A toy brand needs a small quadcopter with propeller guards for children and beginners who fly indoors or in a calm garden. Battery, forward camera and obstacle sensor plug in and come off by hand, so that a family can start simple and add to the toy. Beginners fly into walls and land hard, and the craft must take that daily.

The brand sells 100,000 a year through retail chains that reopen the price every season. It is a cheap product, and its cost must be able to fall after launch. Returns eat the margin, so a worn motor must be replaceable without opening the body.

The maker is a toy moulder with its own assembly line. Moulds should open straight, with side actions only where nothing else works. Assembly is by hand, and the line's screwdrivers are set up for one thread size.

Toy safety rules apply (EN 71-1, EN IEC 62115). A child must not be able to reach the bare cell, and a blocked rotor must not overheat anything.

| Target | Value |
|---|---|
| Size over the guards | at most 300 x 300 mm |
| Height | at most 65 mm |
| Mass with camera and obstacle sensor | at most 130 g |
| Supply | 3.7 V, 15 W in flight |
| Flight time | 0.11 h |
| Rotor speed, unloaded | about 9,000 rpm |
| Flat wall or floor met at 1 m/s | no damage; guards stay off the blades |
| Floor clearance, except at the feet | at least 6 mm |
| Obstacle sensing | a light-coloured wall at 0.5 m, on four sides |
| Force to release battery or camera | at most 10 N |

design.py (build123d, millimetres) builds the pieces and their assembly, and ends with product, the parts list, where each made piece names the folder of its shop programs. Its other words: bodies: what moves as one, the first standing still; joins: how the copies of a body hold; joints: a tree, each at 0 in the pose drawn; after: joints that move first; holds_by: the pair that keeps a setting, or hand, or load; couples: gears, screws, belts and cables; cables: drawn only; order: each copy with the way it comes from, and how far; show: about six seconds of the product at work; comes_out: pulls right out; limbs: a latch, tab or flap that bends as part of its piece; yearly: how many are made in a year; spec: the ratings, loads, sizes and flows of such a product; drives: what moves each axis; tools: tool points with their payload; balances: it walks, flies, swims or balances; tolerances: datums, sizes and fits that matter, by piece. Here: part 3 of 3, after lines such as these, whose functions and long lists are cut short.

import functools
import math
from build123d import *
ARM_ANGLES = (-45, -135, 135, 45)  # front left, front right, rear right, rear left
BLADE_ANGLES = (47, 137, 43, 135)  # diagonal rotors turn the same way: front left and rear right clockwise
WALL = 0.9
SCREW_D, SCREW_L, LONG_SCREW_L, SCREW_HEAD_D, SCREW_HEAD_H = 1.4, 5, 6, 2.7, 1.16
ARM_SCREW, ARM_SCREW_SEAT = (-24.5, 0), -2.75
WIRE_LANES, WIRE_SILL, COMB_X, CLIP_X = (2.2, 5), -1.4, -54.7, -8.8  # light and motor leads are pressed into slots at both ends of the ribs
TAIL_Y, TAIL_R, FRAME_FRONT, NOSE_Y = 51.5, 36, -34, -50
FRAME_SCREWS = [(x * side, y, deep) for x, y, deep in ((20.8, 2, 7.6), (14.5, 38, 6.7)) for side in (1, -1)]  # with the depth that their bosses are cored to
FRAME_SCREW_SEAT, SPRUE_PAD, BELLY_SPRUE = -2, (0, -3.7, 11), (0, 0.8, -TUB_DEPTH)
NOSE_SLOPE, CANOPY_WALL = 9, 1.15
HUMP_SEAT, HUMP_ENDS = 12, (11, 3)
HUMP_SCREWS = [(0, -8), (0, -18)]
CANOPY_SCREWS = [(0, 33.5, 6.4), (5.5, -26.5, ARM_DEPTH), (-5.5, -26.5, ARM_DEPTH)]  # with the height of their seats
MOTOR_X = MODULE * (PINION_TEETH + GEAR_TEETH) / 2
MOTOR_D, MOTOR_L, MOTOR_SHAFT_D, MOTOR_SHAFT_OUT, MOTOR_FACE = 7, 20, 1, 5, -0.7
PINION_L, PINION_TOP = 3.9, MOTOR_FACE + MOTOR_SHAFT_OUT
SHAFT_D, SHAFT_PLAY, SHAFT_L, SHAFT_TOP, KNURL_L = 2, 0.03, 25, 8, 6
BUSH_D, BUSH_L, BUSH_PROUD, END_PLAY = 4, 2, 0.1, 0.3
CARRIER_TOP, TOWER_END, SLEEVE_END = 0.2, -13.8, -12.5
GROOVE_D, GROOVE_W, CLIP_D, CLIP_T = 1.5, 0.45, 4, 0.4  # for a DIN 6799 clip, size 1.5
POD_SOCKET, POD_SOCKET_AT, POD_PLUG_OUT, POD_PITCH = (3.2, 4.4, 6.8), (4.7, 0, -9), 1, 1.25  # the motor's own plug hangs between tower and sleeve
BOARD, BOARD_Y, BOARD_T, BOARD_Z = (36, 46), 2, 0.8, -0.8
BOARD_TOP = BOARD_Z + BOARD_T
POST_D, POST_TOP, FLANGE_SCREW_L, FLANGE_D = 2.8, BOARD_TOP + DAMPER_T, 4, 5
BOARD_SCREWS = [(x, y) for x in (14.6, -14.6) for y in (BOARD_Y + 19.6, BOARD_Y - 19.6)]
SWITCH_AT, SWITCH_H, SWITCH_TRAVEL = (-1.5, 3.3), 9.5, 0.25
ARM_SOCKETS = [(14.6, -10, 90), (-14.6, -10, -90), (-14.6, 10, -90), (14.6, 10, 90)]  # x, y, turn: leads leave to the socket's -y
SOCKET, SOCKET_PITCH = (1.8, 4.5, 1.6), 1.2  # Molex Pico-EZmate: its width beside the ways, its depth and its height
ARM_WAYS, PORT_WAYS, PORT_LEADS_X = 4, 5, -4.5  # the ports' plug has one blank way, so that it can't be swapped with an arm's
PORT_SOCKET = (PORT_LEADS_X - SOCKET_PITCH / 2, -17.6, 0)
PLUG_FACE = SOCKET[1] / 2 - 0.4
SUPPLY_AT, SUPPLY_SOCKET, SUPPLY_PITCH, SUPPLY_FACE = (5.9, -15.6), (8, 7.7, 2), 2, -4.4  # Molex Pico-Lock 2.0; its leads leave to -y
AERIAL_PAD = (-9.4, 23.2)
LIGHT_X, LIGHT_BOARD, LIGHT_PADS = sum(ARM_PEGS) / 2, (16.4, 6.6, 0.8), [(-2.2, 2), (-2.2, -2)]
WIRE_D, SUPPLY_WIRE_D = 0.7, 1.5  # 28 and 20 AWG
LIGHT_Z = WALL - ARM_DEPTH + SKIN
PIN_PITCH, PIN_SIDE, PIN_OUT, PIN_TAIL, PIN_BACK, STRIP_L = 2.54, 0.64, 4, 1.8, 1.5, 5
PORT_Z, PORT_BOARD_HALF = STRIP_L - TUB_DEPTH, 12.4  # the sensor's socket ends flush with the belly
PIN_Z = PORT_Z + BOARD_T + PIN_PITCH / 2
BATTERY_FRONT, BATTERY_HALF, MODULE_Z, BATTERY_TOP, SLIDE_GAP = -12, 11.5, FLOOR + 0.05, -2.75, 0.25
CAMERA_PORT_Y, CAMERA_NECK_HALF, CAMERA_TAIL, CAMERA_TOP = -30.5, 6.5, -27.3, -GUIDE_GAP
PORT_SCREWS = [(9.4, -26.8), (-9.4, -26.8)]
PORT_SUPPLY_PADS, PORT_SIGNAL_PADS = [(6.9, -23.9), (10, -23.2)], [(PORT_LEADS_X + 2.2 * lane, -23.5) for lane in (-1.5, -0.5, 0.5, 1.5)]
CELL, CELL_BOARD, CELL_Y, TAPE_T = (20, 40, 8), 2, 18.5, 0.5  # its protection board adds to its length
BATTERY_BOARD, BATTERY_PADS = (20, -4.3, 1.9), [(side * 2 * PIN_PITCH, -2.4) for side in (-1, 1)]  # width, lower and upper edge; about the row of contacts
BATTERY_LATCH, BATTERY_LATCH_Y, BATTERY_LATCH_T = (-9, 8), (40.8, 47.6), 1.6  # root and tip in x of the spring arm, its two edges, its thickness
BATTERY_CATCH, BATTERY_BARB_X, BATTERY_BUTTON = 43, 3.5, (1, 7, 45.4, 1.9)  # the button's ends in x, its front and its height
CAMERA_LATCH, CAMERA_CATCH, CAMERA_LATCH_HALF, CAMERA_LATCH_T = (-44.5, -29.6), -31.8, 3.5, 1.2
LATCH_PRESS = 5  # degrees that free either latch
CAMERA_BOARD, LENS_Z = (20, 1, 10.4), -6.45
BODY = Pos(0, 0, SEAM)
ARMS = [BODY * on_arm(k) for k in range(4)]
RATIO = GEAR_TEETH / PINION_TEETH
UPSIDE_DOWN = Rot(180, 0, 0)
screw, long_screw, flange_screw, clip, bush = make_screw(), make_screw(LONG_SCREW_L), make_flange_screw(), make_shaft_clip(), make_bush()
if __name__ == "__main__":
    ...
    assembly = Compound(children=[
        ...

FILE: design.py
        *[BODY * Pos(x, y, FRAME_SCREW_SEAT) * UPSIDE_DOWN * screw for x, y, _ in FRAME_SCREWS],  # Frame screw
        *[arm * Pos(*ARM_SCREW, ARM_SCREW_SEAT) * UPSIDE_DOWN * screw for arm in ARMS],  # Arm screw
        *[BODY * Pos(x, y, z - WALL) * UPSIDE_DOWN * screw for x, y, z in CANOPY_SCREWS],  # Canopy screw
        *[BODY * Pos(*at, HUMP_SEAT - CANOPY_WALL) * UPSIDE_DOWN * screw for at in HUMP_SCREWS],  # Hump screw
        *[BODY * Pos(*at, POST_TOP) * flange_screw for at in BOARD_SCREWS],  # Main board screw
        *[BODY * Pos(*at, PORT_Z + BOARD_T) * screw for at in PORT_SCREWS],  # Port board screw
    ])


# ---- Product

UP, DOWN = [0, 0, 1], [0, 0, -1]
FOUR = range(1, 5)


def spot(place, *at):
    return [round(v, 2) for v in (place * Pos(*at)).position]


def copies(name, count=4):
    return [f"{name}-{n}" for n in range(1, count + 1)]


def propeller(n):
    return f"{'Clockwise' if n % 2 else 'Anticlockwise'} propeller-{(n + 1) // 2}"


def light(n):
    return f"Front light board-{n}" if n < 3 else f"Rear light board-{n - 2}"


def made(name, material, finish):
    return {name: {"folder": name.lower().replace(" ", "_"), "material": material, "finish": finish}}


def bought(name, what, material, finish, grams):
    return {name: {"bought": what, "material": material, "finish": finish, "grams": grams}}


def lead(d, colour, points, ways, body="frame"):
    """A wire through these points; ways gives its direction at both ends (0 and -1), and wherever else it is held."""
    at, through = [Vector(p) for p in points], []
    for k, point in enumerate(points):
        way = ways.get(k) or ways.get(k - len(at)) or (at[k] - at[k - 1]).normalized() + (at[k + 1] - at[k]).normalized()
        through.append([body, list(point), [round(v, 3) for v in Vector(way).normalized()]])
    return {"d": d, "finish": f"{colour} plastic", "through": through}


def arm_leads(k):
    """From the arm's plug through the slots in the arm: the outer pair to the socket in the pod and on to the motor, the inner pair to the light board.
    All four plugs have one pin-out: motor plus, light plus, light minus, motor minus."""
    x, y, _ = ARM_SOCKETS[k]
    sx, sy = math.copysign(1, x), math.copysign(1, y)
    outward, leads = tuple(Vector(1, 0, 0).rotate(Axis.Z, ARM_ANGLES[k])), []
    plus, minus = ("red", "blue") if k % 2 else ("white", "black")  # red and blue mark a clockwise motor, which drives an anticlockwise rotor
    (socket_x, _, socket_top), (inner, outer), low = POD_SOCKET_AT, WIRE_LANES, WIRE_SILL + WIRE_D / 2 + 0.05
    for lane, colour in zip((1.5, 0.5, -0.5, -1.5), (plus, "orange", "grey", minus)):
        shift, side = -sx * sy * lane * SOCKET_PITCH, -math.copysign(1, lane)
        points = [spot(BODY, x + sx * PLUG_FACE, y + sy * shift, BOARD_TOP + 1), spot(BODY, sx * (20.9 - 0.6 * shift), y + sy * (4.6 + 0.5 * shift), BOARD_TOP + 1)]
        if abs(lane) > 1:
            way = [(-63.5, 2.6, 0.7), (COMB_X, outer, low), (CLIP_X, outer, low), (-3, 4.5, -2), (0.6, 3.85, -3.3), (3.1, 2.8, -5.2), (socket_x, POD_PITCH / 2, socket_top)]
            ways = {4: outward, -1: DOWN}
            tail = [(socket_x, POD_PITCH / 2, socket_top - POD_SOCKET[2] - POD_PLUG_OUT), (socket_x + 0.2, 1.2, -20), ((socket_x + MOTOR_X) / 2, 1.4, -23.3), (MOTOR_X, 1.4, MOTOR_FACE - MOTOR_L + 0.4)]
            leads.append(lead(WIRE_D, colour, [spot(ARMS[k], u, side * v, z) for u, v, z in tail], {0: DOWN, 1: DOWN, 2: outward, -1: UP}))
        else:
            way = [(-63.5, 0.7, 0.7 + lane), (COMB_X, inner, low), (LIGHT_X + LIGHT_PADS[0][0], LIGHT_PADS[0][1], LIGHT_Z + LIGHT_BOARD[2] + WIRE_D / 2 + 0.05)]
            ways = {-1: outward}
        points += [spot(ARMS[k], u, side * v, z) for u, v, z in way]
        leads.append(lead(WIRE_D, colour, points, {0: (sx, 0, 0), 3: outward, **ways}))
    return leads


def body_leads():
    """The port board's leads rise round the main board's front edge to their two plugs; the cell's go to the battery board."""
    port_top, ahead, leads = PORT_Z + BOARD_T, (0, -1, 0), []
    for side, (x, y), (pad_x, pad_z), colour in zip((-1, 1), PORT_SUPPLY_PADS, BATTERY_PADS, ("black", "red")):
        plug_x, face = SUPPLY_AT[0] + side * SUPPLY_PITCH / 2, SUPPLY_AT[1] + SUPPLY_FACE
        points = [(plug_x, face, BOARD_TOP + 1), (plug_x + 0.55 * (x - plug_x), face - 4.7, BOARD_TOP - 4.2), (x, y, port_top)]
        leads.append(lead(SUPPLY_WIRE_D, colour, [spot(BODY, *p) for p in points], {0: ahead, 1: (0.2 * (x - plug_x), 0, -1.8), -1: (0, 0.25, -1)}))
        ends = (CELL_Y - CELL[1] / 2 - CELL_BOARD, BATTERY_FRONT + STRIP_L + BOARD_T)
        leads.append(lead(SUPPLY_WIRE_D, colour, [spot(BODY, pad_x, end, PIN_Z + pad_z) for end in ends], {0: ahead, -1: ahead}, "battery"))
    for lane, (x, y), colour in zip((-1.5, -0.5, 0.5, 1.5), PORT_SIGNAL_PADS, ("orange", "yellow", "green", "blue")):
        plug_x = PORT_LEADS_X + lane * SOCKET_PITCH
        points = [(plug_x, PORT_SOCKET[1] - PLUG_FACE, BOARD_TOP + 1), ((plug_x + x) / 2, y - 1, -3.5), (x, y, port_top)]
        leads.append(lead(WIRE_D, colour, [spot(BODY, *p) for p in points], {0: ahead, 1: DOWN, -1: DOWN}))
    x, y = AERIAL_PAD
    leads.append(lead(WIRE_D, "white", [spot(BODY, *p) for p in ((x, y, BOARD_TOP), (x, y + 3, 3), (x + 1.5, y + 17, 3), (x + 6, y + 21, 3), (x + 13, y + 21, 3))], {0: UP, -1: (1, 0, 0)}))
    return leads


def latch(module, x0, x1, y0, y1, thick, root, axis):
    box = [[x0, y0, MODULE_Z - BATTERY_BUTTON[3] - 0.3], [x1, y1, MODULE_Z + thick + 0.2]]
    return {"name": f"{module.lower()} latch", "of": f"{module} case-1", "box": box, "at": spot(BODY, *root, MODULE_Z + thick / 2), "axis": axis, "range": [0, LATCH_PRESS]}


def drive_steps(n):
    return [
        {"group": f"motor {n}", "steps": [{"put": [f"Motor-{n}", f"Motor shaft-{n}"]}, {"put": [f"Pinion-{n}"], "from": UP, "travel": 8}]},
        {"group": f"spindle {n}", "steps": [{"put": [f"Main gear-{n}"]}, {"put": [f"Rotor shaft-{n}"], "from": DOWN, "travel": 12}]},
        {"group": f"drive {n}", "steps": [
            {"put": [f"Motor carrier-{n}"]},
            {"put": [f"Upper bush-{n}"], "from": UP, "travel": 5},
            {"put": [f"Lower bush-{n}"], "from": DOWN, "travel": 5},
            {"put": [f"@spindle {n}"], "from": UP, "travel": 25},
            {"put": [f"Shaft collar-{n}"], "from": DOWN, "travel": 8},
            {"put": [f"Shaft clip-{n}"], "from": spot(Rot(0, 0, BLADE_ANGLES[n - 1]), -1, 0, 0), "travel": 3.5},
            {"put": [f"@motor {n}"], "from": DOWN, "travel": 25},
            {"put": [f"Motor socket-{n}"], "from": DOWN, "travel": 15},
            {"put": [f"Motor plug-{n}"], "from": DOWN, "travel": 8}]},
        # One harness joins the drive, the light board and the arm's plug: they go in together, and its leads are pressed into their slots
        {"put": [f"@drive {n}", light(n), f"Lead plug-{n}"], "from": UP, "travel": 35},
    ]


BLACK, WHITE, YELLOW, SILVER, GREY = "#1d1d1f plastic", "#f0f0f2 plastic", "#ffbe2e plastic", "#c3c4c8 plastic", "#6c6c70 plastic"
MOTOR = "coreless motor 7 x 20, shaft 1, 3.7 V, 52000 rpm"  # two are brushed for clockwise running and two for anticlockwise
SWITCH = "tactile switch 6 x 6 x 9.5, surface mount, 1.6 N"
STRIPS = [f"{arm} strip" for arm in ("Front left", "Front right", "Rear right", "Rear left")]
BATTERY = ["Battery case-1", "Battery lid-1", "Battery cell-1", "Cell tape-1", "Battery board-1", "Battery socket-1"]

product = {
    "name": "Toy quadcopter with propeller guards",
    "yearly": 100000,
    "pieces": {
        **made("Lower frame", "ABS", BLACK), **made("Upper frame", "ABS", BLACK), **made("Canopy", "ABS", WHITE), **made("Hump", "ABS", YELLOW),
        **made("Left cheek", "ABS", YELLOW), **made("Right cheek", "ABS", YELLOW), **made("Visor", "ABS", "#48444e plastic"),
        **made(STRIPS[0], "ABS", SILVER), **made(STRIPS[1], "ABS", SILVER), **made(STRIPS[2], "ABS", SILVER), **made(STRIPS[3], "ABS", SILVER),
        **made("Pod trim", "ABS", YELLOW), **made("Motor cap", "ABS", GREY), **made("Guard", "PP", "#525255 plastic"),
        **made("Motor carrier", "ABS", BLACK), **made("Pod cover", "PP", BLACK), **made("Landing pad", "rubber", "black rubber"),
        **made("Pinion", "PA6", "white plastic"), **made("Main gear", "acetal (POM)", "white plastic"), **made("Shaft collar", "acetal (POM)", "white plastic"),
        **made("Rotor shaft", "stainless steel 304", "steel"),
        **made("Clockwise propeller", "PP", "#2c2c2e plastic"), **made("Anticlockwise propeller", "PP", "#2c2c2e plastic"),
        **made("Light lens", "PC", "clear"), **made("Front light board", "FR4", "green"), **made("Rear light board", "FR4", "green"),
        **made("Main board", "FR4", "green"), **made("Port board", "FR4", "green"), **made("Obstacle sensor board", "FR4", "green"), **made("Battery board", "FR4", "green"),
        **made("Board damper", "silicone", "grey rubber"), **made("Barometer frame", "foam", "black foam"), **made("Barometer foam", "foam", "black foam"),
        **made("Cell tape", "foam", "black foam"),
        **made("Battery case", "ABS", BLACK), **made("Battery lid", "ABS", BLACK), **made("Camera lid", "ABS", WHITE),
        # Filled with carbon black, which takes up the obstacle sensor's infrared light
        **made("Camera case", "ABS", BLACK),
        **made("Obstacle sensor housing", "PC", BLACK), **made("Obstacle sensor lid", "PC", BLACK),
        **bought("Motor", MOTOR, "steel, nickel plated", "nickel", 3.31), **bought("Motor shaft", MOTOR, "stainless steel", "steel", 0.18),
        **bought("Upper bush", "sintered bronze bush 2 x 4 x 2", "sintered bronze", "bronze", 0.12),
        **bought("Lower bush", "sintered bronze bush 2 x 4 x 2", "sintered bronze", "bronze", 0.12),
        **bought("Battery cell", "lithium polymer pouch cell 802040, 3.7 V, 0.55 Ah, 20C, with protection board and thermistor", "foil pouch, lithium polymer", "aluminium", 13),
        **bought("Power switch", SWITCH, "pa6", "black plastic", 0.25), **bought("Power switch button", SWITCH, "pom", "grey plastic", 0.09),
        **bought("Lead socket", "wire-to-board socket Pico-EZmate 1.2 mm, 4 ways, 2 A", "lcp, brass", "black plastic", 0.04),
        **bought("Lead plug", "keyed plug Pico-EZmate 1.2 mm, 4 ways, 2 A", "lcp, brass", "white plastic", 0.04),
        **bought("Port socket", "wire-to-board socket Pico-EZmate 1.2 mm, 5 ways, 2 A", "lcp, brass", "black plastic", 0.05),
        **bought("Port plug", "keyed plug Pico-EZmate 1.2 mm, 5 ways, 2 A", "lcp, brass", "white plastic", 0.05),
        **bought("Supply socket", "wire-to-board socket Pico-Lock 2.0 mm, 2 ways, 6.5 A", "lcp, brass", "black plastic", 0.14),
        **bought("Supply plug", "keyed plug Pico-Lock 2.0 mm, 2 ways, 6.5 A", "pa66, copper alloy", "black plastic", 0.12),
        **bought("Motor socket", "wire-to-wire socket 1.25 mm, 2 ways, 2 A", "pa66, brass", "white plastic", 0.08),
        **bought("Motor plug", "keyed plug 1.25 mm, 2 ways, 2 A", "pa66, brass", "white plastic", 0.04),
        **bought("Battery header", "pin header 1x6, 2.54 mm pitch, angled, 4 mm pins, 3 A a pin", "pbt, brass", "black plastic", 0.38),

        **bought("Camera header", "pin header 1x4, 2.54 mm pitch, angled, 4 mm pins, 3 A a pin", "pbt, brass", "black plastic", 0.25),
        **bought("Sensor header", "pin header 1x4, 2.54 mm pitch, straight, 5 mm pins, 3 A a pin", "pbt, brass", "black plastic", 0.2),
        **bought("Battery socket", "pin socket 1x6, 2.54 mm pitch, 5 mm high, 3 A a contact", "pbt, phosphor bronze", "black plastic", 0.3),
        **bought("Sensor socket", "pin socket 1x4, 2.54 mm pitch, 5 mm high, 3 A a contact", "pbt, phosphor bronze", "black plastic", 0.2),
        **bought("Camera unit", "camera module 2 MP with lens, 5.8 GHz transmitter and 4-way socket, 3.7 V 0.7 W", "circuit board, glass", "black plastic", 1.8),
        **{f"{use} screw": {"bought": f"TAPPING {SCREW_D}x{SCREW_L}"} for use in ("Propeller", "Cap", "Cover", "Frame", "Arm", "Canopy", "Hump", "Port board")},
        "Guard screw": {"bought": f"TAPPING {SCREW_D}x{LONG_SCREW_L}"},
        "Main board screw": {"bought": f"flange-head tapping screw {SCREW_D} x {FLANGE_SCREW_L}, flange {FLANGE_D}", "material": "steel", "finish": "zinc steel", "grams": 0.12,
                             "threads": [{"male": True, "d": SCREW_D, "pitch": -0.63, "from": [0, 0, 0], "to": [0, 0, -FLANGE_SCREW_L]}]},
        "Shaft clip": {"bought": f"DIN6799 {GROOVE_D}"},
    },
    "bodies": {
        "frame": ["Lower frame-1"],
        # Each collar lies loose between clip and bush, and may turn with either
        **{f"rotor {n}": [f"Main gear-{n}", f"Rotor shaft-{n}", f"Shaft collar-{n}", f"Shaft clip-{n}", propeller(n), f"Propeller screw-{n}"] for n in FOUR},
        **{f"motor {n}": [f"Motor shaft-{n}", f"Pinion-{n}"] for n in FOUR},
        "battery": BATTERY,
        "camera": ["Camera case-1", "Camera lid-1", "Camera unit-1"],
        "switch button": ["Power switch button-1"],
    },
    "joins": [
        # The plugs are pushed into their sockets by hand, and pull out again
        *([f"{a}-{n}", f"{b}-{n}", "press"] for n in FOUR for a, b in (
            ("Pinion", "Motor shaft"), ("Main gear", "Rotor shaft"), ("Motor plug", "Motor socket"), ("Upper bush", "Motor carrier"),
            ("Lower bush", "Motor carrier"), ("Motor", "Motor carrier"))),
        *([f"Landing pad-{n}", f"Pod cover-{n}", "snap"] for n in FOUR),
        *([f"Motor socket-{n}", f"Motor carrier-{n}", "glue"] for n in FOUR),
        *([f"{name}-1", "Upper frame-1", "glue"] for name in (*STRIPS, "Left cheek", "Right cheek")),
        ["Visor-1", "Canopy-1", "glue"],
        *([name, "Main board-1", "solder"] for name in ("Power switch-1", "Supply socket-1", "Port socket-1", *copies("Lead socket"))),
        *([f"Lead plug-{n}", f"Lead socket-{n}", "press"] for n in FOUR), ["Port plug-1", "Port socket-1", "press"], ["Supply plug-1", "Supply socket-1", "press"],
        *([name, "Main board-1", "snap"] for name in copies("Board damper")),
        ["Barometer frame-1", "Main board-1", "glue"], ["Barometer foam-1", "Barometer frame-1", "glue"],
        *([name, "Port board-1", "solder"] for name in ("Battery header-1", "Camera header-1", "Sensor socket-1")),
        ["Cell tape-1", "Battery case-1", "glue"], ["Battery cell-1", "Cell tape-1", "glue"], ["Battery socket-1", "Battery board-1", "solder"],
        ["Battery lid-1", "Battery case-1", "weld"], ["Camera lid-1", "Camera case-1", "weld"], ["Obstacle sensor lid-1", "Obstacle sensor housing-1", "weld"],  # ultrasonic
        ["Sensor header-1", "Obstacle sensor board-1", "solder"],
        ["Obstacle sensor housing-1", "Lower frame-1", "snap"],  # the module also pulls off downward
    ],
    "joints": [
        *({"name": f"rotor {n}", "type": "hinge", "on": "frame", "moves": f"rotor {n}", "at": spot(ARMS[n - 1], 0, 0, 0), "axis": DOWN if n % 2 else UP} for n in FOUR),
        *({"name": f"motor {n}", "type": "hinge", "on": "frame", "moves": f"motor {n}", "at": spot(ARMS[n - 1], MOTOR_X, 0, 0), "axis": DOWN if n % 2 else UP} for n in FOUR),
        {"name": "battery", "type": "slide", "on": "frame", "moves": "battery", "at": spot(BODY, 0, CELL_Y, PIN_Z), "axis": [0, 1, 0], "range": [0, 62],
         "comes_out": True, "after": {"battery latch": LATCH_PRESS}, "holds_by": ["Battery case-1", "Lower frame-1"]},
        {"name": "camera", "type": "slide", "on": "frame", "moves": "camera", "at": spot(BODY, 0, CAMERA_PORT_Y, PIN_Z), "axis": [0, -1, 0], "range": [0, 26],
         "comes_out": True, "after": {"camera latch": LATCH_PRESS}, "holds_by": ["Camera case-1", "Lower frame-1"]},
        {"name": "power switch", "type": "slide", "on": "frame", "moves": "switch button", "at": spot(BODY, *SWITCH_AT, BOARD_TOP + SWITCH_H), "axis": DOWN,
         "range": [0, SWITCH_TRAVEL], "holds_by": ["Power switch button-1", "Power switch-1"]},
    ],
    "limbs": [latch("Battery", BATTERY_LATCH[0], BATTERY_LATCH[1] + 0.3, BATTERY_LATCH_Y[0] - 0.3, BATTERY_LATCH_Y[1] + 0.3, BATTERY_LATCH_T, (BATTERY_LATCH[0], sum(BATTERY_LATCH_Y) / 2), [0, -1, 0]),
              latch("Camera", -CAMERA_LATCH_HALF - 0.3, CAMERA_LATCH_HALF + 0.3, CAMERA_LATCH[0], CAMERA_LATCH[1] + 0.3, CAMERA_LATCH_T, (0, CAMERA_LATCH[0]), [1, 0, 0])],
    "couples": [{"follows": f"motor {n}", "drive": f"rotor {n}", "ratio": -RATIO, "between": [f"Pinion-{n}", f"Main gear-{n}"]} for n in FOUR],
    # Rated is the torque in hover at 115 g, at about 4900 rpm; 130 g takes 0.0035 at 5200 rpm. The speed is that of the free motor; at full throttle the propeller holds it to 6200 rpm and lifts 46 g.
    "drives": [{"joint": f"rotor {n}", "by": [f"Motor-{n}", f"Motor shaft-{n}"], "rated": 0.003, "peak": 0.005, "speed": 54000, "brake": False} for n in FOUR],
    "tools": [{"on": "Camera unit-1", "at": spot(BODY, 0, NOSE_Y, LENS_Z), "payload_kg": 0}],  # it carries nothing but its two modules
    "balances": True,
    # Rails. VBAT: the cell, 3.7 V, 4.4 A in hover at 130 g and 6 A at most, where the controller holds the total, through three contacts a pole, which battery board and port board both bridge,
    #   and two 20 AWG leads to the plug J6 on the main board.
    #   VSW: VBAT behind the power latch Q6, 0.35 A, for lights, camera, obstacle sensor and regulator. +3V0: regulator U5, 50 mA, for the chips.
    # Motors 1 to 4, 1.55 A each at full throttle, or 1.4 A with all four at once: VBAT and the low-side transistors Q1 to Q4, by the outer pair of 28 AWG leads of the plugs J1 to J4 (one pin-out) and a plug in each pod.
    #   A blocked motor (0.64 ohm) would take 5 A. The controller reads each motor's current at its own shunt (R17 to R20), holds it to the plugs' 2 A by the
    #   pulse width, and cuts all four drives when one stays at that limit for 0.3 s.
    # Arm lights, 10 mA each: VSW and the transistor Q5, by the inner pair of the same plugs.
    # Camera and obstacle sensor: VSW, shutter line and serial pair by the four leads of the five-way plug J5 to the port board, where a resettable 0.5 A fuse guards both ports; return through its ground.
    # Inertial and pressure sensors sit on the main board's I2C bus, the radio on its SPI bus with a wire aerial, whose end lies free.
    # There are no brakes or encoders. The power key and the firmware (stall, lost signal) cut the drives; pull-downs keep their gates off.
    "cables": [*(wire for k in range(4) for wire in arm_leads(k)), *body_leads()],
    "order": [
        {"put": ["Lower frame-1"]},
        {"put": copies("Light lens"), "from": UP, "travel": 12},
        {"group": "ports", "steps": [
            {"put": ["Port board-1"]}, {"put": ["Battery header-1", "Camera header-1"], "from": UP, "travel": 6}, {"put": ["Sensor socket-1"], "from": DOWN, "travel": 6}]},
        {"put": ["@ports"], "from": UP, "travel": 25},
        {"put": copies("Port board screw", 2), "from": UP, "travel": 20},
        {"group": "controller", "steps": [
            {"put": ["Main board-1"]}, {"put": ["Supply socket-1", "Port socket-1", *copies("Lead socket")], "from": UP, "travel": 5},
            {"put": ["Power switch-1", "Power switch button-1"], "from": UP, "travel": 5},
            {"put": ["Barometer frame-1"], "from": UP, "travel": 12}, {"put": ["Barometer foam-1"], "from": UP, "travel": 12},
            {"put": copies("Board damper"), "from": UP, "travel": 5}]},
        {"put": ["@controller"], "from": UP, "travel": 15},
        {"put": copies("Main board screw"), "from": UP, "travel": 15},
        {"put": ["Supply plug-1"], "from": [0, -1, 0], "travel": 6},
        {"put": ["Port plug-1"], "from": UP, "travel": 5},
        *(step for n in FOUR for step in drive_steps(n)),
        {"put": copies("Pod cover"), "from": DOWN, "travel": 25},
        {"put": copies("Cover screw", 12), "from": DOWN, "travel": 30},
        {"put": copies("Landing pad"), "from": DOWN, "travel": 6},
        {"group": "canopy", "steps": [
            {"put": ["Canopy-1"]}, {"put": ["Hump-1"], "from": UP, "travel": 10}, {"put": copies("Hump screw", 2), "from": DOWN, "travel": 18},
            {"put": ["Visor-1"], "from": UP, "travel": 12}]},
        {"group": "top", "steps": [
            {"put": ["Upper frame-1"]}, {"put": ["@canopy"], "from": UP, "travel": 15}, {"put": copies("Canopy screw", 3), "from": DOWN, "travel": 15},
            {"put": ["Left cheek-1", "Right cheek-1"], "from": UP, "travel": 18}, {"put": [f"{name}-1" for name in STRIPS], "from": UP, "travel": 18}]},
        {"put": ["@top"], "from": UP, "travel": 25},
        {"put": copies("Frame screw") + copies("Arm screw"), "from": DOWN, "travel": 20},
        {"put": copies("Pod trim"), "from": UP, "travel": 18},
        {"put": copies("Motor cap"), "from": UP, "travel": 15},
        {"put": copies("Cap screw"), "from": UP, "travel": 15},
        {"put": copies("Guard"), "from": UP, "travel": 15},
        {"put": copies("Guard screw"), "from": UP, "travel": 15},
        {"group": "obstacle sensor", "steps": [
            {"put": ["Obstacle sensor housing-1"]},
            {"group": "sensor board", "steps": [{"put": ["Obstacle sensor board-1"]}, {"put": ["Sensor header-1"], "from": UP, "travel": 5}]},
            {"put": ["@sensor board"], "from": UP, "travel": 12}, {"put": ["Obstacle sensor lid-1"], "from": UP, "travel": 10}]},
        {"put": ["@obstacle sensor"], "from": DOWN, "travel": 10},
        {"group": "camera", "steps": [{"put": ["Camera case-1"]}, {"put": ["Camera unit-1"], "from": UP, "travel": 15}, {"put": ["Camera lid-1"], "from": UP, "travel": 10}]},
        {"put": ["@camera"], "from": [0, -1, 0], "travel": 28},
        # The cell's leads are soldered to the battery board in the open; both then drop into the case as one, and the lid comes last
        {"group": "contacts", "steps": [{"put": ["Battery board-1"]}, {"put": ["Battery socket-1"], "from": [0, -1, 0], "travel": 4}]},
        {"group": "battery", "steps": [
            {"put": ["Battery case-1"]}, {"put": ["Cell tape-1"], "from": UP, "travel": 12},
            {"put": ["@contacts", "Battery cell-1"], "from": UP, "travel": 12}, {"put": ["Battery lid-1"], "from": UP, "travel": 10}]},
        {"put": ["@battery"], "from": [0, 1, 0], "travel": 68},
        {"put": [propeller(n) for n in FOUR], "from": UP, "travel": 12},
        {"put": copies("Propeller screw"), "from": UP, "travel": 10},
    ],
    "show": [
        {"move": {"power switch": SWITCH_TRAVEL}, "seconds": 0.3},
        {"move": {"power switch": 0}, "seconds": 0.3},
        {"light": True, "seconds": 0.4},
        {"move": {f"rotor {n}": 360 for n in FOUR}, "seconds": 1.5},
        {"move": {f"rotor {n}": 2520 for n in FOUR}, "seconds": 3.5, "steady": True},
    ],
    "spec": {"size": [280, 280, None], "grams": 130, "volts": 3.7, "watts": 15, "run_hours": 0.11, "use": "toy", "rpm": 9000},
    # The drive's press fits: their core pins are fitted to the middle of these bands
    "tolerances": {
        "Motor carrier": {"features": [
            {"at": [MOTOR_X, 0, MOTOR_FACE - 1], "size": [-0.045, 0.045]},
            *({"at": [0, 0, z], "size": [-0.035, 0.035]} for z in (CARRIER_TOP - BUSH_L / 2, TOWER_END + BUSH_L / 2))]},
        "Pinion": {"features": [{"at": [0, 0, PINION_L / 2], "size": [-0.03, 0.03]}]},
        "Main gear": {"features": [{"at": [0, 0, SHAFT_TOP / 2], "size": [-0.035, 0.035]}]},
    },
}
